**Background**

Technical colleges want a finished walking robot for their robotics courses, one whose joints and wiring students can see and repair. We will build and sell about 25 a year. The product is a six-legged walking robot with 18 standard hobby servos, three to a leg, and live video to a phone over Wi-Fi.

**Goals**

- Walk on level indoor floors at 0.1 m/s or more, carrying nothing but itself.
- Walk for one hour on a charge, drawing 46 W.
- Show the view ahead, take commands from the phone and sense an obstacle in front.
- Stop every drive with one switch that a finger can reach from above.
- Let students change a failed servo with hand tools, without scrapping a leg part.

**Constraints**

- Mass: 1.8 kg.
- Parked, it fits a shelf bay 600 mm wide, 450 mm deep and 300 mm high.
- At least 90 mm stays free under the body, so that a hand fits.
- Servos: 40.7 x 19.7 mm case, ears drilled on 49 x 10 mm, 25-tooth spline, 1.2 N·m stall at 6 V, 300°/s. Half the stall torque counts as rated.
- A joint stalled at 1.2 N·m must not break its leg.
- The controller is the Arduino Mega 2560 that the courses use, 101.6 x 53.3 mm.
- The colleges' chargers suit 11.1 V lithium packs (12.6 V, 1 A).
- Dry rooms, 10 to 35 °C.
- Materials and bought parts: 450 euros a robot at most.
- We are a small workshop with a lathe, mill, sheet-metal brake, printers, laser cutter, welding set and electronics bench. Regular suppliers cover castings, mouldings, machined parts, springs, circuit boards, plating and hobby components.

# The design

**Three feet carry everything**

To walk at a steady pace I move the legs in two sets of three: front and rear of one side with the middle of the other. The middle leg is then alone on its side and bears nearly half the weight. The pieces add up to 2.06 kg (six legs at 212 g, 793 g for the rest), which is 20.2 N. With the feet placed as below, the lone leg takes 0.47 of that, 9.5 N.

A wide stance looks steady, but the middle right toe then stands 116 mm outside its lift axis. On three feet that asks about 1.0 N·m, against 0.6 rated. So that leg must never stand alone while it is spread. Before walking the robot draws its toes in, that leg's set first, to 76 mm from the middle swing axes and 60 mm outward at the ends. The lone leg's lever is then 57 mm at most: 9.5 N x 0.057 m, less 0.08 N·m for the leg's own weight, is 0.46 N·m. Drawing the toes in asks about as much, by estimate 0.48 N·m. The knee has a 40 mm lever and needs 0.38 N·m.

Each foot travels 56 mm along the floor in half a second, so the body moves at 0.112 m/s. A middle leg swings about 20° per quarter second, or 80°/s of the 300 available.

**Legs that leave room for a hand**

The femur has 100 mm between its axes, and the toe lies 147 mm from the knee. They carry the deck 139 mm above the floor. Standing spread, the robot still fits the shelf.

**A hip without brackets**

The usual hip has folded metal brackets between its servos. They would add mass and bending work to six hips. I stand the swing servo on its head, so that its case turns with the leg, and set the lift servo on end against it. Hot-melt and two cable ties hold the pair. The axes are then only one case width apart, 19.7 mm, which keeps the load close to the swing shaft.

That shaft has no bearing outside its servo. At the ends of the stride it sees about 9.5 N x 0.08 m = 0.76 N·m of bending, so its horn is aluminium, screwed to the deck by four M3 screws. The lift and knee horns are the stock moulded double arms.

**Holding a horn in a plastic bar**

Femurs, tibias and deck are white cast acrylic. At 150 femurs and 150 tibias a year a moulding tool has little to pay for it, and milled aluminium costs machine time on every outline. Laser-cut sheet needs no tooling, and this choice serves the cost limit.

The simple joint would be small screws through the horn's link holes, but these lie across the eye, where the section is weakest. Instead the arms lie in a milled pocket, bedded in cement, and the pocket's flanks take the torque. A 3 mm ring is cemented and screwed over the pocket and closes the eye into a box. Its screws stand along the femur, beside the pocket.

The pocket floor is milled to 3 mm from the servo's side. The 1.1 mm running gap over the servo's boss therefore doesn't depend on the thickness of the sheet. Femur and ring are annealed before cement reaches their cut edges, which would otherwise craze.

**A shin that clamps the knee servo**

The tibia is a 6 mm plate with an open notch, 41.1 mm long for the 40.7 mm case. Four M3 screws pass through the servo's ears into threads in the plate. The threads run right through, so one piece serves both sides when turned over. A window takes out weight.

**A deck and a very light box**

The deck is 5 mm acrylic, with openings under the converter, controller and pack. The box over it is two end walls and a lid of 4 mm foam board, open at the sides where the leads enter. In acrylic of the same thickness the lid alone would weigh 105 x 178 x 4 mm x 1.19 g/cm³, about 89 g. Foam board dents, but it carries only a camera and a range sensor. The lid sits on two hook-and-loop pads and lifts off by hand.

The switch faces up, in a printed pod behind the box, so a finger presses the robot against the floor. A switch on the side would push it along.

**Six volts for eighteen motors**

The chargers fix a three-cell pack. Three 5 Ah cells at 3.7 V hold 55 Wh, or 1.2 hours at 46 W. One step-down converter makes 6 V. It gives 25 A lasting and 50 A peak, against 22.5 A with all servos at rated torque (18 x 1.25 A) and 45 A if all start at once (18 x 2.5 A).

I considered feeding the controller from the servo rail too. A sag as the legs start could reset it, so the logic has its own 5 V supply from the pack. A board plugged onto the controller carries both rails and gives each servo a resettable fuse. The controller times all 18 servos itself. A Wi-Fi camera sends the video and passes commands over a serial line.

The switch cuts both rails. Parting the pack's plug leaves every lead dead except the pack's own. The charge lead has its own 2 A fuse.

**Leads that move with the legs**

The three leads of a leg are tied together above the hip. The knee lead has a curl beyond the tie that pays out as lift and knee move. At the box the leads keep a bight of slack for the swing.

**Building and repairing it**

Horns, studs, boards and pack go onto the deck first, then the walls. Each leg is built on the bench, lowered onto its deck horn and held by one centre screw from below. To free a femur from a servo, a student takes out the centre screw through the ring's bore; the horn stays in the femur. A knee servo then needs four screws out, two glue beads peeled off, its plug pulled and the leg's lead tie cut. A hip servo needs its ties cut and the two glued cases prised apart.

**Check against the brief**

- Speed, 0.1 m/s: 0.112 m/s calculated; slip to be tested.
- One hour at 46 W: servos 6.6 A x 6 V / 0.92 = 43 W, plus 3 W of logic, is 46 W. That gives 1.2 hours; to be tested.
- Video, commands and obstacle sensing: provided for, to be tested.
- One switch from above: met. It breaks the pack's only feed to both rails, and nothing stands over its 23 x 9 mm rocker.
- Servo change: possible with hand tools; the hip, with its glue, is the slow one and is to be tested.
- Mass, 1.8 kg: missed, at 2.06 kg. The servos alone weigh 990 g. All loads above use the higher figure. Everything else weighs 1.07 kg and would have to lose 0.26 kg, a quarter of it, for which I know no cheap way. Before release I need your consent to 2.06 kg, plus what the rests and cut-outs below will weigh.
- Shelf: met while standing, at about 488 x 404 mm and 230 mm high over the lead loops. Switched off, the sinking body can push the toes outward; that spread still has to be worked out.
- 90 mm under the body: met with the power on. The hanging charge plug is lowest, at 102 mm. With the power off it is missed, as the body sinks.
- Stalled joint: to be tested. I estimate 25 MPa at the femur's pocket root with the lift stalled, and 37 MPa with the swing stalled against a snagged toe. Acrylic breaks near 70.
- Room temperature: the servo fuses hold 1.3 A at 45 °C, against 1.25 A at rated torque; to be tested with the lid on.
- 450 euros: not shown. The parts, with the rests and cut-outs below, must be priced before release. Laser-cut sheet, foam board, bracket-free hips and stock horns serve it.

Three weak spots stay open. The pocket root sees about 13 MPa at each step by estimate, and acrylic bears 10 to 15 for good, so its life isn't shown: the 3 mm floor or the 0.5 mm root radius must grow, unless a fatigue test proves them. The servos have no brakes, so the body sinks when the power is cut and can trap a hand. The deck needs fixed rests that keep 90 mm free, which aren't in the model yet. Neighbouring legs can meet near the ends of their swing, and only the gait keeps them apart; the controller must limit every swing, whatever gait a student writes.

A fourth is worse: on a cool board a servo's fuse may not trip at the 2.5 A of a stall, and the servo then takes 15 W and can burn a student or catch fire. Safety in a stall is therefore missed. Before any robot goes to a college, the servo board must get an electronic cut-out for each servo, which adds to the cost of parts. A start and a stall both draw 2.5 A, so only time tells them apart: the circuit and its delay still have to be worked out, and tested to let a start pass but end a stall. The model doesn't have these cut-outs yet; its servo board still has only the resettable fuses.

design.py (build123d, millimetres) builds the pieces and their assembly, and ends with product, the parts list, where each made piece names the folder of its shop programs. Part 1 of 2:

FILE: design.py
"""Six-legged walking robot with 18 hobby servos and a Wi-Fi camera. It faces -Y; right and left are as seen from the front."""
import math
from collections import namedtuple

from build123d import *


# Standard servo: shaft along Z, bottom cover at z = 0, case along X
SERVO_L, SERVO_W, SERVO_H, SERVO_R = 40.7, 19.7, 37, 1.2
SERVO_NEAR = 10.2  # shaft to the end with the lead
SERVO_FAR = SERVO_L - SERVO_NEAR
SERVO_MID = SERVO_L / 2 - SERVO_NEAR
SERVO_SEAMS, SEAM, SERVO_BEVEL = (6, 24.5), 0.3, 3.5
SERVO_BOSSES = ((18, 37.7), (12, 38.5))  # diameter, top
EAR_SPAN, EAR_W, EAR_Z, EAR_T, EAR_CLIP = 54, 18.6, 26.8, 2.5, 1.5
EAR_PITCH, EAR_HOLE, EAR_SLOT = (49, 10), 4.2, 2
EAR_RIB = (3, 1.4, 2)  # on each ear's upper face: along the ear, thickness, up the case
GATE_MARK, LABEL_BED, LABEL_X = (2, 0.3), (12, 16, 0.2), 19  # dimple in the bottom cover; recess in the top
CASE_SCREW_PITCH, CASE_SCREW_D, CASE_SCREW_L, CASE_SCREW_SEAT = (35.7, 14.7), 2, 26, 1.5
CASE_HEAD_D, CASE_RECESS_D, CASE_HOLE_L = 3.5, 3.9, 28.5
GROMMET, GROMMET_Z = (4.5, 6.6, 4), 3.6
SHAFT_D, SHAFT_Z, SHAFT_TOP, SHAFT_PLAY, SHAFT_THREAD = 6, 27, 38.8, 0.06, 8
SPLINE_TEETH, SPLINE_D, SPLINE_ROOT, SPLINE_TOP = 25, 5.9, 5.4, 42.9  # 25T servo spline, M3 centre

# Horns, both stock 25T parts. The moulded arm horn lies in a pocket in the femur's far face, under the eye ring, with its hub through the eye
HUB_D, HUB_H, HUB_HOLE, HORN_T, HORN_Z = 9, 3.5, 9.3, 2.5, 39.1
HORN_FLOOR, HORN_BORE, HORN_COUNTERBORE, HUB_CHAMFER = 1.2, 3.2, 6.2, 0.4
HORN_SPAN, HORN_ROOT, HORN_TIP, HORN_LINK_HOLES, HORN_LINK_D = 34, 13, 5, (8, 11, 14), 2
HORN_TAPER = math.asin((HORN_ROOT - HORN_TIP) / (HORN_SPAN - HORN_TIP))
POCKET_PLAY, ROOT_R = 0.05, 0.5  # the arms' edges and the pocket's roots have the same radius
# The aluminium disc horn stands on the deck, hub up
DISC_D, DISC_T, DISC_H, DISC_CIRCLE, DISC_SCREWS, DISC_ACCESS = 20, 2.5, 4.5, 14, 4, 6.4
GLUE_H, GLUE_EDGE = 1.8, 1.7
SMEAR_X, SMEAR_R, SMEAR_H = 10, 14, 3.4  # where the hot-melt runs out onto the shank: middle, radius of its crown, height
M1_6, M1_6_CLEAR, M2_5, M3, M3_CLEAR, TAPPING = 1.6, 1.8, 2.5, 3, 3.4, 2.9
PAN_HEADS = {M1_6: (3.2, 1.3), M3: (5.6, 2.4), TAPPING: (5.5, 2.4)}  # ISO 7045 and 7049: diameter, height
SCREW_L, POD_SCREW_L, TAPPING_POINT = 8, 13, 2
STUD_L, STUD_OUT = 36, 3  # the studs that carry boards and converter, and how far they stand out under the plate
NUT = (5, 2)  # ISO 4032 M2.5: across flats, height
FLANGE, BUTTON, KEY = (6.9, 0.7), (5.2, 1.65), (2, 1.1)  # ISO 7380-2 M3: diameter and height of flange and head; its socket's flats and depth

# Femur and tibia, white cast acrylic. The tibia's origin is the knee, X outward, Y up
LINK_T = 6
FEMUR, FEMUR_EYE, FEMUR_WAIST, FEMUR_ROOT, FEMUR_BLEND = 100, 23, 15, 20, 10
# The eye ring is cemented and screwed across the horn's pocket, and closes the eye to a box section.
ANNEAL = (80, 2, 15)  # femur and ring, once machined and before the cement meets their cut edges: deg C, hours, deg C an hour of cooling
RING_T, RING_SCREW_R = 3, 9  # its screws stand along the femur, in the full thickness beside the pocket
SEAT_Z, SEAT_L = 5.5, 12  # the ring's seat, which cleans up on a sheet 8% thin: its height, and its end from the eye's centre
POCKET_Z = SEAT_Z - HORN_T
FEMUR_Z = HORN_Z + HUB_H - POCKET_Z  # the femur's near face, from the servo's bottom cover
NOTCH_PLAY, CORNER_R = 0.2, 1
RIB_SLOT = (2.6, 3.6)  # in each jaw, for the rib on the servo's ear: width, depth
JAW_BEAD, JAW_BEAD_R = (5, 2.5, 7), 2
JAW_END, BROW, HEEL = -10, (17, 23), (16, -48)
TOE, TOE_R, BACK_R, BELLY_R = (61, -134), 3, 170, 100
WINDOW_X, WINDOW_TOP, WINDOW_KNEE, WINDOW_SILL, WINDOW_FOOT, WINDOW_R = 32, -13, -54, -80, (53, 61), 105

# Base plate: four hollow sides and four clipped corners
DECK, PLATE_T = 139, 5  # top face above the floor, thickness
PLATE_END, PLATE_SIDE, PLATE_HORN, PLATE_WING, PLATE_R = 95, 99, (89, 122), (122, 82), 3
TAIL_FOOT, TAIL_END = (66, 90), (26, 125)  # behind the box, for the switch; its root takes in the rear wall's two slots
VENT, HATCH, VENT_R = (24, 36), (34, 38), 6  # one opening under the converter and two under the controller
BRIDGE, WIRE_TIE_PITCH = 12, 22  # between those two: the switch's wires are tied down on it
PACK_WINDOW, PACK_WINDOW_PITCH = (30, 20), 46  # under the pack, before and behind its strap
FRONT_WINDOW, FRONT_WINDOW_AT = (42, 13), (-9, -62)  # behind the front wall
HIP_X, HIP_PITCH = 88, 93

# Hip: the swing servo stands on its head, the lift servo on its end beside it
SWING_Z = SPLINE_TOP + HORN_FLOOR  # swing servo's bottom cover above the deck
LIFT_Z, LIFT_BACK = 43.3, 7  # lift axis above the deck; its bottom cover behind the swing axis
GIRTH_W, GIRTH_T, GIRTH_Z, TIE_HEAD = 2.5, 1, 28, (3.5, 4.5, 4.5)
CROSS_W, CROSS_T, CROSS_Y = 1.8, 0.9, -13
SEAM_R, SEAM_L = 2.5, 29

# Box: two end walls and a lid of rigid foam board, open at the sides
BOX_W, BOX_FRONT, BOX_REAR, WALL_H, BOARD_T, LID_CLIP = 105, -78, 100, 65, 4, 10
TAB_W, TAB_H, TAB_PITCH, TAB_PLAY = 16, 4, 76, 0.4
GUSSET, GUSSET_X = (20, 56), -38  # along the deck, up the front wall
CLEAT, CLEAT_PLIES, PAD_T = (30, 14), 2, 3  # a seat for the lid's hook-and-loop pad, inside each wall
EYE_D, EYE_PITCH, EYE_Z, MOUTH_D, MOUTH_Z = 11, 18.5, 36, 8, 16
CARD, CARD_AT = (90, 54, 0.35), (-9, -106)

# The switch faces up, in a printed pod behind the box
POD, POD_Y, POD_WALL, POD_TOP, POD_R = (34, 18, 31), 113, 1.6, 2, 2
POD_BOSS, POD_BOSS_PITCH, POD_PILOT, POD_PILOT_L = 7, 38, 2.4, 11
WIRE_WAY = (20, 9)  # at the foot of the rear wall
SWITCH_BEZEL, SWITCH_BODY, SWITCH_CUTOUT = (30.5, 13.5, 2), (23, 10.4, 17), (28, 11)
SWITCH_SPRING, SWITCH_SPRING_L, SWITCH_BARB = (0.8, 6), 13, 0.5  # the arms that snap into the panel: thickness, width
ROCKER = (23, 9, 3, 6)  # length, width, low and high end
BLADE, BLADE_PITCH, BLADE_GRIP = (0.8, 6.3, 9), 10.5, 0.04  # 6.3 mm quick-connect tabs
FLAG, FLAG_OFF, FLAG_WIRE_Z = (4.5, 15, 13), -3, 2.5  # insulated flag receptacle

# Inside the box
CELL_PITCH, PACK_R, PACK_L, PACK_AT = 22, 11.5, 76, (-24, -7)  # three 21700 cells in a triangle, sleeved
PACK_W, PACK_H = CELL_PITCH + 2 * PACK_R, CELL_PITCH * math.sin(math.radians(60)) + 2 * PACK_R
PACK_LEAD_Z = 22  # the lead leaves the front end, above the stop
STOP, STOP_PLAY = (24, 16), 0.5  # upright at each end of the pack
STOP_PITCH = PACK_L + 2 * STOP_PLAY + PLATE_T
STRAP_W, STRAP_T, STRAP_SLOT = 20, 1.5, (5, 22)
XT60, XT60_NOSE, XT60_KEY, XT60_PITCH, XT60_GRIP = (15.6, 8.1), (13.4, 6, 7.5), 2.2, 7.2, 0.04
XT60_PIN, XT60_HOLE = 4.3, 4.5  # solder pins of the half that stands on the servo board
XT60_SOCKET_L, XT60_PLUG_L, XT60_AT = 8, 16, (0, -38, 54)  # carried by its leads, just under the lid
FUSE_BODY, FUSE_CAP, FUSE_LEAD_Z = (24, 10, 10), (17, 9, 12), 5  # in-line holder
FUSE_AT, CHARGE_FUSE_AT = (27, -40), (31, -54)
CONVERTER, CONVERTER_AT, CONVERTER_HOLES = (40, 55, 14), (28, 1), (32, 47)
FIN, FIN_PITCH, FINS = (2, 37, 4), 4.75, 9
CAMERA, CAMERA_OFF, LENS_BLOCK, LENS = (40.5, 27, 1.2), 10, (9.5, 9.5, 5), (7, 3)
CAMERA_BACK = -LENS_BLOCK[2] - CAMERA[2]
RADIO, CAMERA_PAD = (24, 16, 3), (18, 20)  # radio can; tape pad
CAMERA_PINS, CAMERA_ROWS, CAMERA_ROW_X = 8, 22.9, 3  # pins in a row, distance between the rows, their middle
CAMERA_WAYS = {"GND": 2, "IO14": 6, "IO13": 4, "5V": 1}  # all in the lower row; IO14 sends and IO13 receives
SONAR, SONAR_UP, SONAR_PAD, SONAR_GAP = (36, 15, 1.6), 2, 6.5, 4
SONAR_CAN, SONAR_MESH = (10, 7), (8, 0.8)  # diameter, height; diameter, depth
SONAR_WAYS = {"GND": 4, "ECHO": 3, "TRIG": 2, "5V": 1}  # as on the servo board's socket, so the lead runs way for way
PIN, PIN_PITCH, PIN_HOLE, PIN_OUT, PIN_TAIL, HEADER_H, SOCKET_H = 0.64, 2.54, 1, 6, 3, 2.5, 8.5  # 0.1 inch headers
PLUG, PLUG_KEY, PLUG_BORE = (2.6, 7.9, 14), 0.6, 7  # JR servo plug
CONTACT = 0.6  # a plug's contact, 0.04 tight on its pin
CHARGE_PLUG, CHARGE_WALL = (7.3, 5.7, 11), 0.8
XH_PITCH, XH_SOCKET, XH_PLUG, XH_FLOOR, XH_KEY, XH_OFF = 2.5, (12.4, 5.75, 7), (10.7, 4.1, 7.5), 2, 1.5, -0.5  # JST XH, four ways

# Controller and servo board, both in the Arduino Mega 2560's own X and Y
MEGA, PCB_T, MEGA_HOLE, MEGA_REAR = (101.6, 53.34), 1.6, 3.2, 91
MEGA_TAIL, BRIDGE_Y = 2, MEGA_REAR - MEGA[1] / 2  # the sockets' pins stand so far out of the solder side
MEGA_HOLES = ((13.97, 2.54), (15.24, 50.8), (90.17, 50.8), (96.52, 2.54))
MEGA_SOCKETS = ((18.8, 50.8, 10, 1), (45.72, 50.8, 8, 1), (68.58, 50.8, 8, 1), (27.94, 2.54, 8, 1), (50.8, 2.54, 8, 1), (73.66, 2.54, 8, 1), (93.98, 7.62, 2, 18))  # first pin, columns, rows
MEGA_PARTS = ((1.8, 38.1, 16.2, 12, 10.8), (4.8, 7.6, 13.2, 9, 10.8), (51, 28, 14, 14, 1.2))  # USB socket, jack, processor
SERIAL_PINS, PORT_PINS = (68.58, 50.8, 6, 1), MEGA_SOCKETS[-1]
SHIELD_X, SHIELD_Y, SHIELD_R, SHIELD_HOLE = (10.5, 101.6), (-3, 56.3), 2, 3
ROW_X, ROW_Y, ROW_PITCH, SERVOS = 19.4, 22.5, 4, 18
SERVO_INLET, LOGIC_INLET, TERMINAL_PITCH, SONAR_PORT, CAMERA_PORT = (27, 2.5), (16.7, 41), 5.08, (60, 42.5), (74, 42.5)
RAIL_FUSE_AT, RAIL_FUSE_PEG = (46.4, 7), 2.4  # the blade fuse's holder stands on a peg; the fuse pulls straight up, in front of the rear wall's cleats
SPACER_D, SPACER_BORE, SPACER_L = 4, 2.7, SOCKET_H + HEADER_H  # one length under and between the boards; it keeps the controller's pins 5 above the switch's wires

# Leads
CORE_D, BRANCH_D, POWER_D = 1.3, 2.4, 3.4  # a lead's core, and silicone wires of 1.5 and 2.5 mm2
BUNDLE_D = 5  # a lead tie, drawn tight on the three leads of a leg
SWING_TURN, SWING_TAIL = (15, -9, -5), ((26, -30, 56), (8, -27, 44))  # about the tie, then on the hip
LIFT_LOOP, LIFT_TAIL = ((-8, 7, -5), (4, -6, 0), (-10, -15, 10)), ((28, -4, 76),)  # spare lead: about the loop's tip, then on the hip
KNEE_CURL = ((-2, 0, 3), (3, -12, 4), (-7, -19, 7), (-16, -10, 9), (-7, 0, 10))  # about the loop's tip: slack that pays out over the whole lift and knee travel
PLUG_BEND, KNEE_BEND = (2, -15, 12), (17, 9)  # a lead's first bend over its plug; its last one, above and inside the knee grommet
CHARGE_PLUG_AT = (148, -76, -26)
ANCHOR, ANCHOR_AT = (10, 4), (45, -65)
CONVERTER_PADS, TERMINAL_MOUTH = (7, -7), (5.5, 4)  # plus and minus, seen from each end
WIRE_TIE_Y = (BRIDGE_Y - WIRE_TIE_PITCH / 2, BRIDGE_Y + WIRE_TIE_PITCH / 2)
# The switch's two wires lie side by side on the deck, through both ties and on past the controller's front and rear pins
TIED = [[(s * POWER_D / 2, y, POWER_D / 2) for y in (MEGA_REAR - MEGA[1], *WIRE_TIE_Y, MEGA_REAR - 3 * POWER_D)] for s in (1, -1)]
ROUTES = {  # points above the deck
    "pack": ((-32, -60, 36), (-30, -52, 52)),
    "plug to fuse": ((41, -40, 38), (48, -40, 31)),
    "fuse to switch": ((2, -31, 4), (2, -14, 3), (5, 10, 2), *TIED[0]),
    "switch to converter": (*TIED[1][::-1], (0, 24, 4), (3, 14, 18), (6, 8, 30), (17, -9, 40)),
    "pack return": ((31, -30, 45),),
    "servo supply": ((38, 38, 43), (46, 70, 54), (39, 80, 62), (27, 86, 61)),
    "servo return": ((21, 26, 32), (39, 63, 53), (35, 71, 60), (30, 82, 60)),
    "logic supply": ((18, -22, 31), (43, 22, 44), (51, 38, 39)),
    "logic return": ((46, 15, 35), (48, 27, 33), (50, 48, 31)),
    "range sensor": ((-11, 38, 45), (-4, 0, 46), (-2, -36, 43)),
    "camera": ((-24, 40, 45), (-9, 22, 40), (-2, -20, 38), (4, -38, 26), (5, -42, 12)),
    "plug to charge fuse": ((35, -41, 34), (47, -42, 27)),
    "charge fuse to anchor": ((15, -64, 6), (25, -67, 2)),
    "charge return": ((28, -40, 58), (36, -56, 42), (30, -62, 12)),
    "anchor to plug": ((60, -59, 3), (74, -47, 3), (102, -41, 3), (130, -45, 3), (146, -65, -8)),
}

# Pose. swing: forward from straight out; claw: tibia turned outward; centre: swing at the servo's mid travel.
# The leads' tie, the tip of their spare loop and the arch over the femur are (outward, forward, up) on the hip;
# their run into the box, which ends in a bight of slack, is (from the middle, Y, up) on the deck.
Leg = namedtuple("Leg", "name side row swing claw centre tie loop arch run")
LEGS = (
    Leg("front right", 1, -1, 41, -22, 0, (24, -16, 70), (58, -14, 70), (82, -22, 52), ((96, -76, 70), (84, -42, 70), (64, -16, 58), (28, -16, 51))),
    Leg("middle right", 1, 0, -2, -16, 0, (14, 12, 74), (54, 10, 58), (78, -6, 60), ((86, -10, 72), (72, -5, 66), (56, -2, 58), (22, 0, 57))),
    Leg("rear right", 1, 1, -46, -25, -50, (4, 20, 72), (50, 18, 78), (74, 6, 66), ((88, 56, 70), (80, 26, 66), (62, 14, 57), (28, 16, 54))),
    Leg("rear left", -1, 1, -21, -22, -50, (24, 20, 72), (56, 10, 80), (78, 2, 62), ((100, 60, 72), (84, 28, 66), (64, 10, 56), (30, 16, 58))),
    Leg("middle left", -1, 0, 11, -41, 0, (36, 9, 68), (74, 10, 50), (98, 10, 42), ((104, -3, 72), (84, 1, 68), (62, -1, 58), (30, 0, 57))),
    Leg("front left", -1, -1, 45, -33, 0, (26, 8, 70), (64, -8, 56), (88, 0, 46), ((84, -88, 68), (72, -48, 58), (56, -20, 53), (24, -16, 51))),
)
TRAVEL, LIFT_CENTRE = 180, 30  # each servo's travel; the femur's slope at mid travel
STALL, SPEED = 1.2, 300  # N m at 6 V, degrees a second; half the stall torque is taken as the rated one
STRIDE, STEP_UP = 56, 30
# The robot carries no payload, and spreads its legs only on six feet. On three, the lone middle leg bears 9.5 N,
# so its toe keeps within 70 of the lift axis; walking asks 0.46 N m of a lift servo and 0.38 of a knee servo.
WALK_TOES = {-1: (60, 55), 0: (76, 0), 1: (60, -55)}  # by row, outward and forward from the swing axis

BOTTOM = (Align.CENTER, Align.CENTER, Align.MIN)
TOP = (Align.CENTER, Align.CENTER, Align.MAX)


def pin_grid(x, y, columns, rows):
    return [(x + i * PIN_PITCH, y + j * PIN_PITCH) for i in range(columns) for j in range(rows)]


def grid_middle(x, y, columns, rows):
    return x + (columns - 1) * PIN_PITCH / 2, y + (rows - 1) * PIN_PITCH / 2


def camera_way(number):
    return (number - (CAMERA_PINS + 1) / 2) * PIN_PITCH


def toe_tangent(start, radius, reach):
    """Where an arc of that radius from start runs into the toe; its centre lies reach from the toe's, on the inner side."""
    a, toe = Vector(start), Vector(TOE)
    span, way = (toe - a).length, (toe - a).normalized()
    along = (radius**2 - reach**2 + span**2) / (2 * span)
    centre = a + way * along + Vector(way.Y, -way.X) * math.sqrt(radius**2 - along**2)
    return centre + (toe - centre) * (radius / reach)


def spline_section():
    with BuildSketch() as section:
        Polygon(*[Vector((SPLINE_ROOT if k % 2 else SPLINE_D) / 2, 0).rotate(Axis.Z, k * 180 / SPLINE_TEETH) for k in range(2 * SPLINE_TEETH)], align=None)
    return section.sketch


def arm_section(play=0):
    """The double arm of a horn, along Y."""
    root, tip, reach = HORN_ROOT / 2 + play, HORN_TIP / 2 + play, (HORN_SPAN - HORN_TIP) / 2
    flank = Vector(math.cos(HORN_TAPER), math.sin(HORN_TAPER))
    near, far = flank * root, flank * tip + Vector(0, reach)
    with BuildSketch() as section:
        with BuildLine():
            Line(near, far)
            ThreePointArc(far, (0, reach + tip), (-far.X, far.Y))
            Line((-far.X, far.Y), (-near.X, near.Y))
            mirror(about=Plane.XZ)
            for s in (1, -1):
                ThreePointArc((s * near.X, near.Y), (s * root, 0), (s * near.X, -near.Y))
        make_face()
    return section.sketch


def pack_section():
    """Three cells in a triangle, lying on Y = 0."""
    with BuildSketch() as section:
        Polygon((-CELL_PITCH / 2, PACK_R), (CELL_PITCH / 2, PACK_R), (0, PACK_H - PACK_R), align=None)
        offset(amount=PACK_R)
    return section.sketch


def band_section(corners, thickness):
    """A strap drawn tight round these corners."""
    with BuildSketch() as section:
        inside = Polygon(*corners, align=None, mode=Mode.PRIVATE)
        offset(inside, thickness)
        add(inside, mode=Mode.SUBTRACT)
    return section.sketch


def eye_cut():
    """What the mill takes from a femur's eye: the horn's pocket and the ring's seat. The shank lies toward +X."""
    with BuildPart() as cut:
        extrude(Pos(0, 0, POCKET_Z) * arm_section(POCKET_PLAY), LINK_T, dir=(0, 0, 1))
        fillet(cut.edges().group_by(Axis.Z)[0], ROOT_R)
        with Locations((0, 0, SEAT_Z)):
            Box(2 * SEAT_L, 2 * HORN_SPAN, LINK_T, align=BOTTOM)
        fillet(cut.edges().group_by(Axis.X)[-1].sort_by(Axis.Z)[0], ROOT_R)
    return cut.part


# ---------------------------------------------------------------- made pieces
def make_base_plate():
    (hx, hy), (wx, wy) = PLATE_HORN, PLATE_WING
    with BuildPart() as plate:
        with BuildSketch() as outline:
            with BuildLine():
                for s in (1, -1):
                    ThreePointArc((s * hx, s * hy), (0, s * PLATE_END), (-s * hx, s * hy))
                    Line((-s * hx, s * hy), (-s * wx, s * wy))
                    ThreePointArc((-s * wx, s * wy), (-s * PLATE_SIDE, 0), (-s * wx, -s * wy))
                    Line((-s * wx, -s * wy), (-s * hx, -s * hy))
            make_face()
            Polygon(*[(s * x, y) for s in (1, -1) for x, y in (TAIL_FOOT, TAIL_END)[::s]], align=None)
            fillet(outline.vertices(), PLATE_R)
            with Locations((0, BOX_FRONT + BOARD_T / 2), (0, BOX_REAR - BOARD_T / 2)), GridLocations(TAB_PITCH, 0, 2, 1):
                Rectangle(TAB_W + TAB_PLAY, BOARD_T + TAB_PLAY, mode=Mode.SUBTRACT)
            with Locations(PACK_AT), GridLocations(PACK_W + STRAP_SLOT[0], 0, 2, 1):
                RectangleRounded(*STRAP_SLOT, CORNER_R, mode=Mode.SUBTRACT)
            with Locations(PACK_AT), GridLocations(0, STOP_PITCH, 1, 2):
                Rectangle(TAB_W + TAB_PLAY, PLATE_T + TAB_PLAY, mode=Mode.SUBTRACT)
            for at, size in ((CONVERTER_AT, VENT), (FRONT_WINDOW_AT, FRONT_WINDOW)):
                with Locations(at):
                    RectangleRounded(*size, VENT_R, mode=Mode.SUBTRACT)
            with Locations((0, BRIDGE_Y)), GridLocations(HATCH[0] + BRIDGE, 0, 2, 1):
                RectangleRounded(*HATCH, VENT_R, mode=Mode.SUBTRACT)
            with Locations(PACK_AT), GridLocations(0, PACK_WINDOW_PITCH, 1, 2):
                RectangleRounded(*PACK_WINDOW, VENT_R, mode=Mode.SUBTRACT)
        extrude(amount=PLATE_T)
        with GridLocations(2 * HIP_X, HIP_PITCH, 2, 3):
            Hole(DISC_ACCESS / 2)
            with Locations(*DISC_SCREW_PLACES):
                Hole(M3_CLEAR / 2)
        with Locations(*POD_SCREW_PLACES):
            Hole(M3_CLEAR / 2)
        with Locations(*STACK_PLACES):
            Hole(M2_5 / 2)
    return plate.part


def make_femur():
    with BuildPart() as femur:
        with BuildSketch() as outline:
            with BuildLine():
                for s in (1, -1):
                    ThreePointArc((0, s * FEMUR_ROOT / 2), (FEMUR / 2, s * FEMUR_WAIST / 2), (FEMUR, s * FEMUR_ROOT / 2))
                for x in (0, FEMUR):
                    Line((x, -FEMUR_ROOT / 2), (x, FEMUR_ROOT / 2))
            make_face()
            with Locations((0, 0), (FEMUR, 0)):
                Circle(FEMUR_EYE / 2)
            fillet([v for v in outline.vertices() if abs(v.Y) > FEMUR_WAIST / 2], FEMUR_BLEND)
        extrude(amount=LINK_T)
        # Floors and seats are milled to size from the servo's side, so the sheet's thickness leaves the horn's room and the running gap alone
        cut = eye_cut()
        with Locations(*EYE_PLACES):
            add(cut, mode=Mode.SUBTRACT)
            Hole(HUB_HOLE / 2)
            with Locations(*ARM_SCREW_PLACES):
                Hole(M1_6 / 2)
    return femur.part


def make_eye_ring():
    with BuildPart() as ring:
        Cylinder(FEMUR_EYE / 2, RING_T, align=BOTTOM)
        Hole(HUB_HOLE / 2)
        with Locations(*ARM_SCREW_PLACES):
            Hole(M1_6_CLEAR / 2)
    return ring.part


def make_tibia():
    back, belly = toe_tangent(BROW, BACK_R, BACK_R - TOE_R), toe_tangent(HEEL, BELLY_R, BELLY_R + TOE_R)
    notch_x, notch_top, notch_low = SERVO_W / 2 + NOTCH_PLAY, SERVO_NEAR + NOTCH_PLAY, -SERVO_FAR - NOTCH_PLAY
    with BuildPart() as tibia:
        with BuildSketch() as outline:
            with BuildLine():
                Polyline(HEEL, (JAW_END, HEEL[1]), (JAW_END, notch_low), (notch_x, notch_low), (notch_x, notch_top), (JAW_END, notch_top), (JAW_END, BROW[1]), BROW)
                RadiusArc(BROW, back, BACK_R)
                ThreePointArc(back, (TOE[0], TOE[1] - TOE_R), belly)
                RadiusArc(HEEL, belly, BELLY_R)
            make_face()
            with BuildLine():
                Line((WINDOW_X, WINDOW_KNEE), (WINDOW_X, WINDOW_TOP))
                RadiusArc((WINDOW_X, WINDOW_TOP), (WINDOW_FOOT[1], WINDOW_SILL), WINDOW_R)
                Line((WINDOW_FOOT[1], WINDOW_SILL), (WINDOW_FOOT[0], WINDOW_SILL))
                RadiusArc((WINDOW_X, WINDOW_KNEE), (WINDOW_FOOT[0], WINDOW_SILL), WINDOW_R)
            make_face(mode=Mode.SUBTRACT)
            with Locations((0, -SERVO_MID)):
                Rectangle(RIB_SLOT[0], notch_top - notch_low + 2 * RIB_SLOT[1], mode=Mode.SUBTRACT)
            fillet([v for v in outline.vertices() if v.Y > TOE[1] + 2 * TOE_R], CORNER_R)
        extrude(amount=LINK_T)
        with Locations((0, -SERVO_MID)), GridLocations(*EAR_PITCH[::-1], 2, 2):
            Hole(M3 / 2)  # on the standard servo's 49 x 10 ear pattern, tapped right through
    return tibia.part


def wall_section():
    with BuildSketch() as section:
        Rectangle(BOX_W, WALL_H, align=(Align.CENTER, Align.MIN))
        with GridLocations(TAB_PITCH, 0, 2, 1):
            Rectangle(TAB_W, TAB_H, align=(Align.CENTER, Align.MAX))
    return section.sketch


def make_front_wall():
    with BuildPart() as wall:
        extrude(wall_section(), BOARD_T)
        with Locations((0, EYE_Z)), GridLocations(EYE_PITCH, 0, 2, 1):
            Hole(EYE_D / 2)
        with Locations((0, MOUTH_Z)):
            Hole(MOUTH_D / 2)
    return wall.part


def make_rear_wall():
    with BuildPart() as wall:
        extrude(wall_section(), BOARD_T)
        with BuildSketch():
            Rectangle(*WIRE_WAY, align=(Align.CENTER, Align.MIN))  # for the switch's wires
        extrude(amount=BOARD_T, mode=Mode.SUBTRACT)
    return wall.part


def make_lid():
    with BuildPart() as lid:
        with BuildSketch() as outline:
            Rectangle(BOX_W, BOX_REAR - BOX_FRONT)
            chamfer(outline.vertices(), LID_CLIP)
        extrude(amount=BOARD_T)
    return lid.part


def make_gusset():
    foot, height = GUSSET
    with BuildPart() as gusset:
        with BuildSketch():
            Polygon((0, 0), (foot, 0), (foot, BOARD_T), (BOARD_T, height), (0, height), align=None)
        extrude(amount=BOARD_T)
    return gusset.part


def make_cleat():
    with BuildPart() as cleat:
        with BuildSketch():
            Rectangle(*CLEAT, align=(Align.CENTER, Align.MAX))
        extrude(amount=BOARD_T)
    return cleat.part


def make_pack_stop():
    with BuildPart() as stop:
        with BuildSketch() as outline:
            Rectangle(*STOP, align=(Align.CENTER, Align.MIN))
            fillet(outline.vertices().group_by(Axis.Y)[-1], PLATE_R)
            Rectangle(TAB_W, PLATE_T, align=(Align.CENTER, Align.MAX))
        extrude(amount=PLATE_T)
    return stop.part


def make_switch_pod():
    """A hood that is open below and toward the box; the switch snaps into its top."""
    length, width, height = POD
    with BuildPart() as pod:
        with BuildSketch():
            RectangleRounded(length, width, POD_R)
            with GridLocations(POD_BOSS_PITCH, 0, 2, 1):
                Circle(POD_BOSS / 2)
        extrude(amount=height)
        with Locations((0, -POD_WALL)):
            Box(length - 2 * POD_WALL, width, height - POD_TOP, align=BOTTOM, mode=Mode.SUBTRACT)
        Box(*SWITCH_CUTOUT, height, align=BOTTOM, mode=Mode.SUBTRACT)
        with GridLocations(POD_BOSS_PITCH, 0, 2, 1):
            Cylinder(POD_PILOT / 2, POD_PILOT_L, align=BOTTOM, mode=Mode.SUBTRACT)
    return pod.part


def make_servo_board():
    with BuildPart() as board:
        with BuildSketch(), Locations((SHIELD_X[0], SHIELD_Y[0])):
            RectangleRounded(SHIELD_X[1] - SHIELD_X[0], SHIELD_Y[1] - SHIELD_Y[0], SHIELD_R, align=Align.MIN)
        extrude(amount=PCB_T)
        with Locations(*MEGA_HOLES):
            Hole(SHIELD_HOLE / 2)
        with Locations(*pin_grid(*PORT_PINS), *pin_grid(*SERIAL_PINS), *[p for k in range(SERVOS) for p in pin_grid(ROW_X + k * ROW_PITCH, ROW_Y - PIN_PITCH, 1, 3)]):
            Hole(PIN_HOLE / 2)
        with Locations(*[(x + k * XH_PITCH, y) for x, y in (SONAR_PORT, CAMERA_PORT) for k in range(4)]):
            Hole(PIN_HOLE / 2)
        with Locations(SERVO_INLET), GridLocations(XT60_PITCH, 0, 2, 1):
            Hole(XT60_HOLE / 2)
        with Locations(RAIL_FUSE_AT):
            Hole(RAIL_FUSE_PEG / 2)
    return board.part


# ---------------------------------------------------------------- bought pieces
def make_servo_case():
    with BuildPart() as case:
        with BuildSketch(), Locations((SERVO_MID, 0)):
            RectangleRounded(SERVO_L, SERVO_W, SERVO_R)
        extrude(amount=SERVO_H)
        with BuildSketch(Plane.XZ):
            Polygon((SERVO_FAR, SERVO_H), (SERVO_FAR - SERVO_BEVEL, SERVO_H), (SERVO_FAR, SERVO_H - SERVO_BEVEL), align=None)
        extrude(amount=SERVO_W, both=True, mode=Mode.SUBTRACT)
        for z in SERVO_SEAMS:
            with BuildSketch(Plane.XY.offset(z)), Locations((SERVO_MID, 0)):
                Rectangle(SERVO_L, SERVO_W)
                RectangleRounded(SERVO_L - 2 * SEAM, SERVO_W - 2 * SEAM, SERVO_R - SEAM, mode=Mode.SUBTRACT)
            extrude(amount=SEAM, mode=Mode.SUBTRACT)
        with BuildSketch(Plane.XY.offset(EAR_Z)) as ears, Locations((SERVO_MID, 0)):
            Rectangle(EAR_SPAN, EAR_W)
            chamfer(ears.vertices(), EAR_CLIP)
            with GridLocations(*EAR_PITCH, 2, 2):
                Circle(EAR_HOLE / 2, mode=Mode.SUBTRACT)
            with GridLocations(EAR_SPAN, EAR_PITCH[1], 2, 2):
                Rectangle(EAR_SPAN - EAR_PITCH[0], EAR_SLOT, mode=Mode.SUBTRACT)
        extrude(amount=EAR_T)
        with BuildSketch(Plane.XZ), Locations((SERVO_MID, EAR_Z + EAR_T)):
            foot, top = SERVO_L / 2 + EAR_RIB[0], SERVO_L / 2
            Polygon((-foot, 0), (foot, 0), (top, EAR_RIB[2]), (-top, EAR_RIB[2]), align=None)
        extrude(amount=EAR_RIB[1] / 2, both=True)
        with Locations((SERVO_MID, 0)):
            Cylinder(GATE_MARK[0] / 2, GATE_MARK[1], align=BOTTOM, mode=Mode.SUBTRACT)
        with Locations((LABEL_X, 0, SERVO_H)):
            Box(*LABEL_BED, align=TOP, mode=Mode.SUBTRACT)
        for d, top in SERVO_BOSSES:
            with Locations((0, 0, SERVO_H)):
                Cylinder(d / 2, top - SERVO_H, align=BOTTOM)
        with Locations((-SERVO_NEAR - GROMMET[0] / 2, 0, GROMMET_Z)):
            Box(*GROMMET)
        with Locations((0, 0, SHAFT_Z)):
            Cylinder((SHAFT_D + SHAFT_PLAY) / 2, SERVO_H, align=BOTTOM, mode=Mode.SUBTRACT)
        with BuildSketch(), Locations((SERVO_MID, 0)), GridLocations(SERVO_L, SERVO_W, 2, 2):
            notch = SERVO_W - CASE_SCREW_PITCH[1] + CASE_RECESS_D  # the screw heads lie open at the corners
            RectangleRounded(notch, notch, CASE_RECESS_D / 2)
        extrude(amount=CASE_SCREW_SEAT, mode=Mode.SUBTRACT)
        with Locations((SERVO_MID, 0)), GridLocations(*CASE_SCREW_PITCH, 2, 2):
            Cylinder(CASE_SCREW_D / 2, CASE_HOLE_L, align=BOTTOM, mode=Mode.SUBTRACT)
    return case.part


def make_servo_output():
    with BuildPart() as output:
        with Locations((0, 0, SHAFT_Z)):
            Cylinder(SHAFT_D / 2, SHAFT_TOP - SHAFT_Z, align=BOTTOM)
        extrude(Pos(0, 0, SPLINE_TOP) * spline_section(), SPLINE_TOP - SERVO_H, dir=(0, 0, -1))
        with Locations((0, 0, SPLINE_TOP)):
            Hole(M3 / 2, SHAFT_THREAD)
    return output.part


def make_screw(d, length, head=None):
    """Cross-recessed pan head screw; the head bears on z = 0."""
    head_d, head_h = head or PAN_HEADS[d]
    with BuildPart() as screw:
        with BuildSketch(Plane.XZ):
            Polygon((0, -length), (0.38 * d, -length), (d / 2, 0.12 * d - length), (d / 2, 0), (head_d / 2, 0), (head_d / 2, 0.45 * head_h), (0.29 * head_d, head_h), (0, head_h), align=None)
        revolve(axis=Axis.Z)
        with BuildSketch(Plane.XY.offset(head_h)):
            for turn in (0, 90):
                Rectangle(0.5 * head_d, 0.12 * head_d, rotation=turn)
        extrude(amount=-0.6 * head_h, mode=Mode.SUBTRACT)
    return screw.part


def make_ear_screw():
    """Button head screw; its flange bears on z = 0, with 20 mm2 round the ear's hole, and its key passes the servo's grommet."""
    (flange_d, flange_h), (head_d, head_h) = FLANGE, BUTTON
    with BuildPart() as screw:
        with BuildSketch(Plane.XZ):
            shank = ((0, -SCREW_L), (0.38 * M3, -SCREW_L), (M3 / 2, 0.12 * M3 - SCREW_L), (M3 / 2, 0))
            Polygon(*shank, (flange_d / 2, 0), (flange_d / 2, flange_h), (head_d / 2, flange_h), (0.29 * head_d, head_h), (0, head_h), align=None)
        revolve(axis=Axis.Z)
        with BuildSketch(Plane.XY.offset(head_h)):
            RegularPolygon(KEY[0] / 2, 6, major_radius=False)
        extrude(amount=-KEY[1], mode=Mode.SUBTRACT)
    return screw.part


def make_stack_stud():
    with BuildPart() as stud:
        Cylinder(M2_5 / 2, STUD_L, align=TOP)
        chamfer(stud.edges().sort_by(Axis.Z)[0], 0.12 * M2_5)
    return stud.part


def make_tapping_screw():
    with BuildPart() as screw:
        add(make_screw(TAPPING, POD_SCREW_L - TAPPING_POINT))
        with Locations((0, 0, -POD_SCREW_L)):
            Cone(0.1 * TAPPING, 0.38 * TAPPING, TAPPING_POINT, align=BOTTOM)
    return screw.part


def make_nut():
    with BuildPart() as nut:
        with BuildSketch():
            RegularPolygon(NUT[0] / 2, 6, major_radius=False)
            Circle(M2_5 / 2, mode=Mode.SUBTRACT)
        extrude(amount=NUT[1])
    return nut.part


def make_arm_horn():
    socket, height = SPLINE_TOP - HORN_Z, HUB_H + HORN_T
    with BuildPart() as horn:
        extrude(Pos(0, 0, HUB_H) * arm_section(), HORN_T, dir=(0, 0, 1))
        fillet(horn.edges().group_by(Axis.Z)[0], ROOT_R)
        with Locations(*[(0, s * r, height) for s in (1, -1) for r in HORN_LINK_HOLES]):
            Hole(HORN_LINK_D / 2)
        Cylinder(HUB_D / 2, HUB_H, align=BOTTOM)
        chamfer(horn.edges().sort_by(Axis.Z)[0], HUB_CHAMFER)
        extrude(spline_section(), socket, dir=(0, 0, 1), mode=Mode.SUBTRACT)
        with Locations((0, 0, height)):
            CounterBoreHole(HORN_BORE / 2, HORN_COUNTERBORE / 2, height - socket - HORN_FLOOR)
    return horn.part


def make_disc_horn():
    """Its flat face is at z = 0, with the hub below."""
    with BuildPart() as horn:
        Cylinder(HUB_D / 2, DISC_H, align=TOP)
        chamfer(horn.edges().sort_by(Axis.Z)[0], HUB_CHAMFER)
        Cylinder(DISC_D / 2, DISC_T, align=TOP)
        extrude(Pos(0, 0, -HORN_FLOOR) * spline_section(), DISC_H, dir=(0, 0, -1), mode=Mode.SUBTRACT)
        Hole(HORN_BORE / 2)
        with Locations(*DISC_SCREW_PLACES):
            Hole(M3 / 2)
    return horn.part


def make_horn_glue():
    """The hot-melt that locks an eye ring's two screws. It lies on the ring at z = 0, and runs out onto the shank toward +X."""
    (head_d, head_h), shank = PAN_HEADS[M1_6], LINK_T - SEAT_Z - RING_T
    with BuildPart() as glue:
        with Locations((SMEAR_X, 0, shank + SMEAR_H - SMEAR_R)):
            Sphere(SMEAR_R)
        split(bisect_by=Plane.XY.offset(shank))
        Cylinder(FEMUR_EYE / 2, RING_T, align=TOP, mode=Mode.SUBTRACT)
        with BuildSketch(Plane.XZ) as bead:
            with Locations((HUB_HOLE / 2, 0)):
                Rectangle((FEMUR_EYE - HUB_HOLE) / 2, GLUE_H, align=Align.MIN)
            fillet(bead.vertices().group_by(Axis.Y)[-1], GLUE_EDGE)
        revolve(axis=Axis.Z)
        Hole(HUB_HOLE / 2)
        with Locations(*ARM_SCREW_PLACES):
            Cylinder(head_d / 2, head_h, align=BOTTOM, mode=Mode.SUBTRACT)
    return glue.part


def make_jaw_glue():
    """The bead of hot-melt over the end of a tibia's jaw and the servo's ear behind it; they meet on z = 0."""
    with BuildPart() as glue:
        with Locations((0, 0, -EAR_T)):
            Box(*JAW_BEAD, align=(Align.CENTER, Align.MIN, Align.MIN))
        fillet(glue.edges().group_by(Axis.Y)[-1], JAW_BEAD_R)
        Box(JAW_BEAD[0], -JAW_END - EAR_W / 2, EAR_T, align=(Align.CENTER, Align.MAX, Align.MAX))
    return glue.part


def make_hip_glue():
    """The fillet of hot-melt in the step between the two hip servos."""
    with BuildPart() as glue:
        Cylinder(SEAM_R, SEAM_L, arc_size=90, align=(Align.MIN, Align.MIN, Align.CENTER))
    return glue.part


def make_girth_tie():
    """Level, round both hip servos; X outward and Y rearward from the swing axis."""
    inner, outer = -SERVO_W / 2, 1.5 * SERVO_W
    corners = ((inner, -SERVO_FAR), (-inner, -SERVO_FAR), (outer, LIFT_BACK - SERVO_H), (outer, LIFT_BACK), (-inner, SERVO_NEAR), (inner, SERVO_NEAR))
    with BuildPart() as tie:
        extrude(band_section(corners, GIRTH_T), GIRTH_W / 2, both=True)
        with Locations((inner - TIE_HEAD[0] / 2, TIE_HEAD[1] - SERVO_FAR)):
            Box(*TIE_HEAD)
    return tie.part


def make_cross_tie():
    """Upright, round both hip servos and over the girth tie; X outward and Y up from the deck."""
    inner, outer, low, top = -SERVO_W / 2, 1.5 * SERVO_W, SWING_Z - SERVO_H, LIFT_Z + SERVO_NEAR
    under, over = GIRTH_Z - GIRTH_W / 2, GIRTH_Z + GIRTH_W / 2
    corners = ((inner, low), (-inner, low), (outer, top - SERVO_L), (outer + GIRTH_T, under), (outer + GIRTH_T, over), (outer, top), (-inner, top), (inner, SWING_Z), (inner - GIRTH_T, over), (inner - GIRTH_T, under))
    with BuildPart() as tie:
        extrude(band_section(corners, CROSS_T), CROSS_W / 2, both=True)
    return tie.part


def make_lead_tie():
    with BuildPart() as tie:
        Cylinder(BUNDLE_D / 2 + GIRTH_T, GIRTH_W)
        with Locations((BUNDLE_D / 2 + TIE_HEAD[0] / 2, 0)):
            Box(*TIE_HEAD)
        Hole(BUNDLE_D / 2)
    return tie.part


def make_wire_tie():
    """Round the plate's bridge and the switch's two wires on it; Y is up from the deck, and its head lies in the opening beside the bridge."""
    half = ((BRIDGE / 2, -PLATE_T), (BRIDGE / 2, 0), (0.7 * POWER_D, POWER_D))
    with BuildPart() as tie:
        extrude(band_section((*half, *[(-x, y) for x, y in half[::-1]]), GIRTH_T), GIRTH_W / 2, both=True)
        with Locations(((BRIDGE + TIE_HEAD[0]) / 2, -PLATE_T / 2)):
            Box(*TIE_HEAD)
    return tie.part


def make_card():
    with BuildPart() as card:
        Box(*CARD, align=BOTTOM)
    return card.part


def make_lid_pad():
    with BuildPart() as pad:
        Box(CLEAT[0], PAD_T, CLEAT_PLIES * BOARD_T, align=(Align.CENTER, Align.MIN, Align.MIN))
    return pad.part


def make_controller():
    with BuildPart() as mega:
        Box(*MEGA, PCB_T, align=Align.MIN)
        with Locations(*MEGA_HOLES):
            Hole(MEGA_HOLE / 2)
        for x, y, *size in MEGA_PARTS:
            with Locations((x, y, PCB_T)):
                Box(*size, align=BOTTOM)
        with BuildSketch(Plane.XY.offset(PCB_T)):
            for socket in MEGA_SOCKETS:
                with Locations(grid_middle(*socket)):
                    Rectangle(socket[2] * PIN_PITCH, socket[3] * PIN_PITCH)
            with Locations(*[p for socket in MEGA_SOCKETS for p in pin_grid(*socket)]):
                Rectangle(PIN, PIN, mode=Mode.SUBTRACT)
        extrude(amount=SOCKET_H)
        with Locations(*[p for socket in MEGA_SOCKETS for p in pin_grid(*socket)]):
            Box(PIN, PIN, MEGA_TAIL, align=TOP)
    return mega.part


def make_header(columns, rows):
    """Pin header; its strip stands on z = 0."""
    with BuildPart() as header:
        Box(columns * PIN_PITCH, rows * PIN_PITCH, HEADER_H, align=BOTTOM)
        with Locations((0, 0, -PIN_TAIL)), GridLocations(PIN_PITCH, PIN_PITCH, columns, rows):
            Box(PIN, PIN, PIN_TAIL + HEADER_H + PIN_OUT, align=BOTTOM)
    return header.part


def make_servo_plug():
    with BuildPart() as plug:
        Box(*PLUG, align=BOTTOM)
        chamfer(plug.edges().filter_by(Axis.Z).group_by(Axis.X)[-1], PLUG_KEY)
        with GridLocations(0, PIN_PITCH, 1, 3):
            Box(CONTACT, CONTACT, PLUG_BORE, align=BOTTOM, mode=Mode.SUBTRACT)
    return plug.part


def make_camera_plug():
    """It takes a whole pin row. The last way is blanked and its pin cut off, so it fits one way only."""
    with BuildPart() as plug:
        Box(CAMERA_PINS * PIN_PITCH, PIN_PITCH, PLUG[2], align=BOTTOM)
        with Locations(*[(camera_way(k), 0) for k in range(1, CAMERA_PINS)]):
            Box(CONTACT, CONTACT, PLUG_BORE, align=BOTTOM, mode=Mode.SUBTRACT)
    return plug.part


def make_flag_plug():
    """Its mouth is at z = 0, and its wire leaves toward -Y."""
    with BuildPart() as plug:
        with Locations((0, FLAG_OFF)):
            Box(*FLAG, align=TOP)
        Box(BLADE[0] - BLADE_GRIP, BLADE[1] - BLADE_GRIP, BLADE[2], align=TOP, mode=Mode.SUBTRACT)
    return plug.part


def make_charge_plug():
    with BuildPart() as plug:
        Box(*CHARGE_PLUG, align=TOP)
        offset(amount=-CHARGE_WALL, openings=plug.faces().sort_by(Axis.Z)[0])
    return plug.part


def make_module_socket():
    with BuildPart() as socket:
        with Locations((0, XH_OFF)):
            Box(*XH_SOCKET, align=BOTTOM)
        with Locations((0, 0, XH_FLOOR)):
            add(make_module_plug(PIN), mode=Mode.SUBTRACT)
        with Locations((0, 0, -PIN_TAIL)), GridLocations(XH_PITCH, 0, 4, 1):
            Box(PIN, PIN, PIN_TAIL, align=BOTTOM)
    return socket.part


def make_module_plug(contact=CONTACT):
    with BuildPart() as plug:
        with Locations((0, XH_OFF)):
            Box(*XH_PLUG, align=BOTTOM)
            with Locations((0, XH_PLUG[1] / 2)), GridLocations(3 * XH_PITCH, 0, 2, 1):
                Box(XH_KEY, XH_SOCKET[1] - XH_PLUG[1], XH_PLUG[2], align=BOTTOM)
        with GridLocations(XH_PITCH, 0, 4, 1):
            Box(contact, contact, XH_SOCKET[2] - XH_FLOOR, align=BOTTOM, mode=Mode.SUBTRACT)
    return plug.part


def make_spacer():
    with BuildPart() as spacer:
        Cylinder(SPACER_D / 2, SPACER_L, align=BOTTOM)
        Hole(SPACER_BORE / 2)
    return spacer.part


def make_battery():
    with BuildPart() as pack:
        extrude(Plane.XZ * pack_section(), PACK_L / 2, both=True)
    return pack.part


def make_battery_strap():
    """Over the pack, down through two slots and under the plate."""
    with BuildPart() as strap:
        with BuildSketch(Plane.XZ) as section:
            add(pack_section())
            with Locations((0, -PLATE_T)):
                Rectangle(PACK_W, PLATE_T + PACK_R, align=(Align.CENTER, Align.MIN))
            inside = section.sketch_local
            offset(amount=STRAP_T)
            add(inside, mode=Mode.SUBTRACT)
        extrude(amount=STRAP_W / 2, both=True)
    return strap.part


def xt60_section(width, height):
    with BuildSketch() as section:
        Rectangle(width, height)
        chamfer(section.vertices().group_by(Axis.X)[0], XT60_KEY)
    return section.sketch


def make_pack_socket():
    """The live half of an XT60 pair, on the pack's lead and on the converter's; its nose stands on z = 0."""
    with BuildPart() as socket:
        extrude(xt60_section(*XT60), XT60_SOCKET_L, dir=(0, 0, -1))
        extrude(xt60_section(*XT60_NOSE[:2]), XT60_NOSE[2], dir=(0, 0, 1))
    return socket.part


def make_pack_plug():
    with BuildPart() as plug:
        extrude(xt60_section(*XT60), XT60_PLUG_L, dir=(0, 0, 1))
        extrude(xt60_section(XT60_NOSE[0] - XT60_GRIP, XT60_NOSE[1] - XT60_GRIP), XT60_NOSE[2], dir=(0, 0, 1), mode=Mode.SUBTRACT)
    return plug.part

def make_rail_inlet():
    """XT60 board plug; it stands on z = 0, with its minus pin at the keyed end."""
    with BuildPart() as inlet:
        add(Pos(0, 0, XT60_PLUG_L) * FLIP * make_pack_plug())
        with GridLocations(XT60_PITCH, 0, 2, 1):
            Cylinder(XT60_PIN / 2, PIN_TAIL, align=TOP)
    return inlet.part


def make_fuse_holder():
    with BuildPart() as holder:
        Box(*FUSE_BODY, align=BOTTOM)
        with Locations((0, 0, FUSE_BODY[2])):
            Box(*FUSE_CAP, align=BOTTOM)
        fillet(holder.edges().group_by(Axis.Z)[-1], CORNER_R)
    return holder.part


def make_lead_glue():
    """The bead of hot-melt that anchors the charge lead to the deck."""
    with BuildPart() as glue:
        Cylinder(ANCHOR[0] / 2, ANCHOR[1], align=BOTTOM)
        fillet(glue.edges().sort_by(Axis.Z)[-1], GLUE_EDGE)
        with Locations((0, 0, CORE_D)), GridLocations(0, XH_PITCH, 1, 2):
            Cylinder(CORE_D / 2, ANCHOR[0], rotation=(0, 90, 0), mode=Mode.SUBTRACT)
    return glue.part


def make_converter():
    with BuildPart() as converter:
        Box(*CONVERTER, align=BOTTOM)
        with Locations((0, 0, CONVERTER[2])), GridLocations(FIN_PITCH, 0, FINS, 1):
            Box(*FIN, align=BOTTOM)
        with GridLocations(*CONVERTER_HOLES, 2, 2):
            Hole(SHIELD_HOLE / 2)
    return converter.part


def make_camera():
    """ESP32-CAM; the lens block and a tape pad bear on z = 0, and it looks along +Z."""
    with BuildPart() as camera:
        Cylinder(LENS[0] / 2, LENS[1], align=BOTTOM)
        Box(*LENS_BLOCK, align=TOP)
        with Locations((CAMERA_OFF + CAMERA_PAD[0] / 2, 0)):
            Box(*CAMERA_PAD, LENS_BLOCK[2], align=TOP)
        with Locations((CAMERA_OFF, 0, CAMERA_BACK)):
            Box(*CAMERA, align=BOTTOM)
            Box(*RADIO, align=TOP)
        for row, pins in ((1, CAMERA_PINS), (-1, CAMERA_PINS - 1)):
            with Locations((CAMERA_ROW_X, row * CAMERA_ROWS / 2, CAMERA_BACK)):
                Box(CAMERA_PINS * PIN_PITCH, PIN_PITCH, HEADER_H, align=TOP)
                with Locations(*[(camera_way(k + 1), 0) for k in range(pins)]):
                    Box(PIN, PIN, HEADER_H + PIN_OUT, align=TOP)
    return camera.part


def make_range_sensor():
    """Ranging module; its tape pad bears on z = 0, and the two cans look along +Z."""
    with BuildPart() as sonar:
        with Locations((0, SONAR_UP, -SONAR_GAP)):
            Box(*SONAR, align=TOP)
            Box(SONAR_PAD, SONAR[1], SONAR_GAP, align=BOTTOM)
        with Locations(SONAR_SOCKET):
            add(make_module_socket())
        with Locations((0, 0, -SONAR_GAP)), GridLocations(EYE_PITCH, 0, 2, 1):
            Cylinder(SONAR_CAN[0] / 2, SONAR_CAN[1], align=BOTTOM)
        with Locations((0, 0, SONAR_CAN[1] - SONAR_GAP)), GridLocations(EYE_PITCH, 0, 2, 1):
            Hole(SONAR_MESH[0] / 2, SONAR_MESH[1])
    return sonar.part


def make_switch():
    """Its bezel bears on z = 0."""
    face, (thick, wide) = SWITCH_CUTOUT[0] / 2, SWITCH_SPRING
    with BuildPart() as switch:
        Box(*SWITCH_BEZEL, align=BOTTOM)
        Box(*SWITCH_BODY, align=TOP)
        with Locations((0, 0, -SWITCH_BODY[2])), GridLocations(BLADE_PITCH, 0, 2, 1):
            Box(*BLADE, align=TOP)
        with BuildSketch(Plane.XZ):  # each spring arm rises from the body to a barb under the panel
            root, foot, back = SWITCH_BODY[0] / 2, -POD_TOP - SWITCH_SPRING_L, face - thick
            Polygon((root, foot), (face, foot + thick), (face, foot / 2), (face + SWITCH_BARB, -POD_TOP), (face, -POD_TOP), (face, -thick), (back, -thick), (back, foot + 2 * thick), (root, foot + 2 * thick), align=None)
            mirror(about=Plane.YZ)
        extrude(amount=wide / 2, both=True)
        length, width, low, high = ROCKER
        with BuildSketch(Plane.XZ):
            Polygon((-length / 2, 0), (length / 2, 0), (length / 2, high), (-length / 2, low), align=None)
        extrude(amount=width / 2, both=True)
    return switch.part


# ---------------------------------------------------------------- places
ON_DECK = Pos(0, 0, DECK)
FLIP = Rot(180, 0, 0)
UNDER_PLATE = ON_DECK * Pos(0, 0, -PLATE_T)
MEGA_PLACE = ON_DECK * Pos(MEGA[0] / 2, MEGA_REAR, SPACER_L) * Rot(0, 0, 180)
SHIELD_PLACE = MEGA_PLACE * Pos(0, 0, PCB_T + SPACER_L)
SHIELD_TOP = SHIELD_PLACE * Pos(0, 0, PCB_T)
FRONT_PLACE = ON_DECK * Pos(0, BOX_FRONT + BOARD_T) * Rot(90, 0, 0)
REAR_PLACE = ON_DECK * Pos(0, BOX_REAR) * Rot(90, 0, 0)
POD_PLACE = ON_DECK * Pos(0, POD_Y)
SWITCH_PLACE = POD_PLACE * Pos(0, 0, POD[2])
FLAG_PLACES = [SWITCH_PLACE * Pos(s * BLADE_PITCH / 2, 0, -SWITCH_BODY[2]) for s in (1, -1)]
CAMERA_PLACE, SONAR_PLACE = FRONT_PLACE * Pos(0, MOUTH_Z), FRONT_PLACE * Pos(0, EYE_Z)
CAMERA_PLUG_PLACE = CAMERA_PLACE * Pos(CAMERA_ROW_X, -CAMERA_ROWS / 2, CAMERA_BACK - HEADER_H) * FLIP
SONAR_SOCKET = Pos(0, 2 * SONAR_UP, -SONAR_GAP - SONAR[2]) * FLIP
PACK_PLACE, CONVERTER_PLACE = ON_DECK * Pos(*PACK_AT), ON_DECK * Pos(*CONVERTER_AT, SPACER_L)
STOP_PLACES = [PACK_PLACE * Pos(0, (s * STOP_PITCH + PLATE_T) / 2) * Rot(90, 0, 0) for s in (-1, 1)]
XT60_PLACE = ON_DECK * Pos(*XT60_AT) * Rot(-90, 0, 0) * Rot(0, 90, 0)  # its keyed end, which is minus on every XT60, lies rearward
FUSE_PLACE, CHARGE_FUSE_PLACE = ON_DECK * Pos(*FUSE_AT), ON_DECK * Pos(*CHARGE_FUSE_AT)
GUSSET_PLACE = ON_DECK * Pos(GUSSET_X - BOARD_T / 2, BOX_FRONT + BOARD_T) * Rot(90, 0, 0) * Rot(0, 90, 0)
SEAT_PLACES = [ON_DECK * Pos(0, y, WALL_H - PAD_T) * Rot(0, 0, turn) * Rot(90, 0, 0) for y, turn in ((BOX_FRONT + BOARD_T, 180), (BOX_REAR - BOARD_T, 0))]
HEADER_PLACES = [SHIELD_TOP * Pos(ROW_X + k * ROW_PITCH, ROW_Y) for k in range(SERVOS)]
INLET_PLACE = SHIELD_TOP * Pos(*SERVO_INLET)
SOCKET_PLACES = [SHIELD_TOP * Pos(x + 1.5 * XH_PITCH, y) for x, y in (SONAR_PORT, CAMERA_PORT)]
CONVERTER_STUDS = [Pos(*CONVERTER_AT) * at for at in GridLocations(*CONVERTER_HOLES, 2, 2)]
STACK_PLACES = [*[Pos(MEGA[0] / 2 - x, MEGA_REAR - y) for x, y in MEGA_HOLES], *CONVERTER_STUDS]
POD_SCREW_PLACES = [Pos(s * POD_BOSS_PITCH / 2, POD_Y) for s in (1, -1)]
DISC_SCREW_PLACES = [Rot(0, 0, 45 + k * 360 / DISC_SCREWS) * Pos(DISC_CIRCLE / 2, 0) for k in range(DISC_SCREWS)]
EYE_PLACES = [Pos(0, 0), Pos(FEMUR, 0) * Rot(0, 0, 180)]
ARM_SCREW_PLACES = [Pos(s * RING_SCREW_R, 0) for s in (1, -1)]
EAR_PLACES = [Pos(SERVO_MID + i * EAR_PITCH[0] / 2, j * EAR_PITCH[1] / 2, EAR_Z) * FLIP for i in (1, -1) for j in (1, -1)]
CASE_SCREW_PLACES = [Pos(SERVO_MID + i * CASE_SCREW_PITCH[0] / 2, j * CASE_SCREW_PITCH[1] / 2, CASE_SCREW_SEAT) * FLIP for i in (1, -1) for j in (1, -1)]


def toe_from_knee(claw):
    return Vector(TOE).rotate(Axis.Z, claw)


def lift_of(leg):
    """The femur's slope at which the toe stands on the floor."""
    return math.degrees(math.asin((TOE_R - toe_from_knee(leg.claw).Y - DECK - LIFT_Z) / FEMUR))


def on_side(leg, point):
    return Vector(leg.side * point[0], point[1], DECK + point[2])


def hip_place(leg):
    return ON_DECK * Pos(leg.side * HIP_X, leg.row * HIP_PITCH) * Rot(0, 0, -leg.side * leg.swing)


def handed(leg):
    """Turns a flat piece over for the left side."""
    return Rot(0, 90 - 90 * leg.side, 0)


def leg_plane(leg):
    """On the lift axis, with Z along the shaft and Y up."""
    return hip_place(leg) * Pos(leg.side * SERVO_W, LIFT_BACK, LIFT_Z) * Rot(90, 0, 0)


def femur_place(leg):
    return leg_plane(leg) * Rot(0, 0, 90 - leg.side * (90 - lift_of(leg)))


def knee_place(leg):
    return leg_plane(leg) * Pos(Vector(leg.side * FEMUR, 0).rotate(Axis.Z, leg.side * lift_of(leg))) * Rot(0, 0, leg.side * leg.claw)


def case_places(leg):
    """Swing, lift and knee servo."""
    return [hip_place(leg) * Pos(0, 0, SWING_Z) * FLIP * Rot(0, 0, 90), leg_plane(leg) * Rot(0, 0, -90), knee_place(leg) * Rot(0, 0, -90)]


def jaw_places(leg):
    """The ends of the tibia's two jaws, where they lie on the knee servo's ears."""
    reach = (SERVO_L + JAW_BEAD[0]) / 2 + NOTCH_PLAY
    return [knee_place(leg) * Pos(leg.side * JAW_END, s * reach - SERVO_MID, EAR_Z + EAR_T) * Rot(0, 0, leg.side * 90) for s in (1, -1)]


def output_places(leg):
    return [Pos(hip_place(leg).position) * Pos(0, 0, SWING_Z) * FLIP, femur_place(leg), femur_place(leg) * Pos(FEMUR, 0)]


def on_hip(leg, point):
    return spot(hip_place(leg), leg.side * point[0], -point[1], point[2])


def tie_place(leg):
    """The lead tie, with its Z along the bundle and outward."""
    tie = on_hip(leg, leg.tie)
    way = (tie - on_side(leg, leg.run[0])).normalized() + (on_hip(leg, leg.arch) - tie).normalized()
    return Location(Plane(tie, x_dir=(0, 0, 1), z_dir=(way.X, way.Y, 0)))


def spot(place, *at):
    return (place * Pos(*at)).position


def heading(place, *way):
    return (spot(place, *way) - place.position).normalized()


# ---------------------------------------------------------------- leads
BROWN, RED, ORANGE, BLACK = "#6b3518 plastic", "#c8321a plastic", "#e8701a plastic", "black plastic"
UP, REAR, RIGHT = Vector(0, 0, 1), Vector(0, 1, 0), Vector(1, 0, 0)


def aimed(route):
    """route: (body, point, direction). A direction of None follows the circle through the neighbouring points."""
    for k, (body, at, way) in enumerate(route):
        if way is None:
            before, after = at - route[k - 1][1], route[k + 1][1] - at
            way = before / before.length**2 + after / after.length**2
        yield body, at, way.normalized()


def cable(d, finish, route):
    return {"d": d, "finish": finish, "through": [[body, list(at), list(way)] for body, at, way in aimed(route)]}


def flat_lead(route, across, across_end, finishes, d=CORE_D, pitches=(CORE_D, CORE_D), ends=None):
    """Cores side by side; they lie along across at the first point and along across_end at the last, at these two pitches, or part there for their own ends."""
    route, sides = list(aimed(route)), []
    for _, _, way in route:
        across = (across - way * across.dot(way)).normalized()
        sides.append(across * d)
    sides[0], sides[-1] = sides[0] * (pitches[0] / d), across_end * math.copysign(pitches[1], across_end.dot(across))
    middle = (len(finishes) - 1) / 2
    cores = [[(body, at + side * (k - middle), way) for (body, at, way), side in zip(route, sides)] for k in range(len(finishes))]
    for core, end in zip(cores, ends or ()):
        core[-1] = (core[-1][0], end, core[-1][2])
    return [cable(d, finish, core) for finish, core in zip(finishes, cores)]
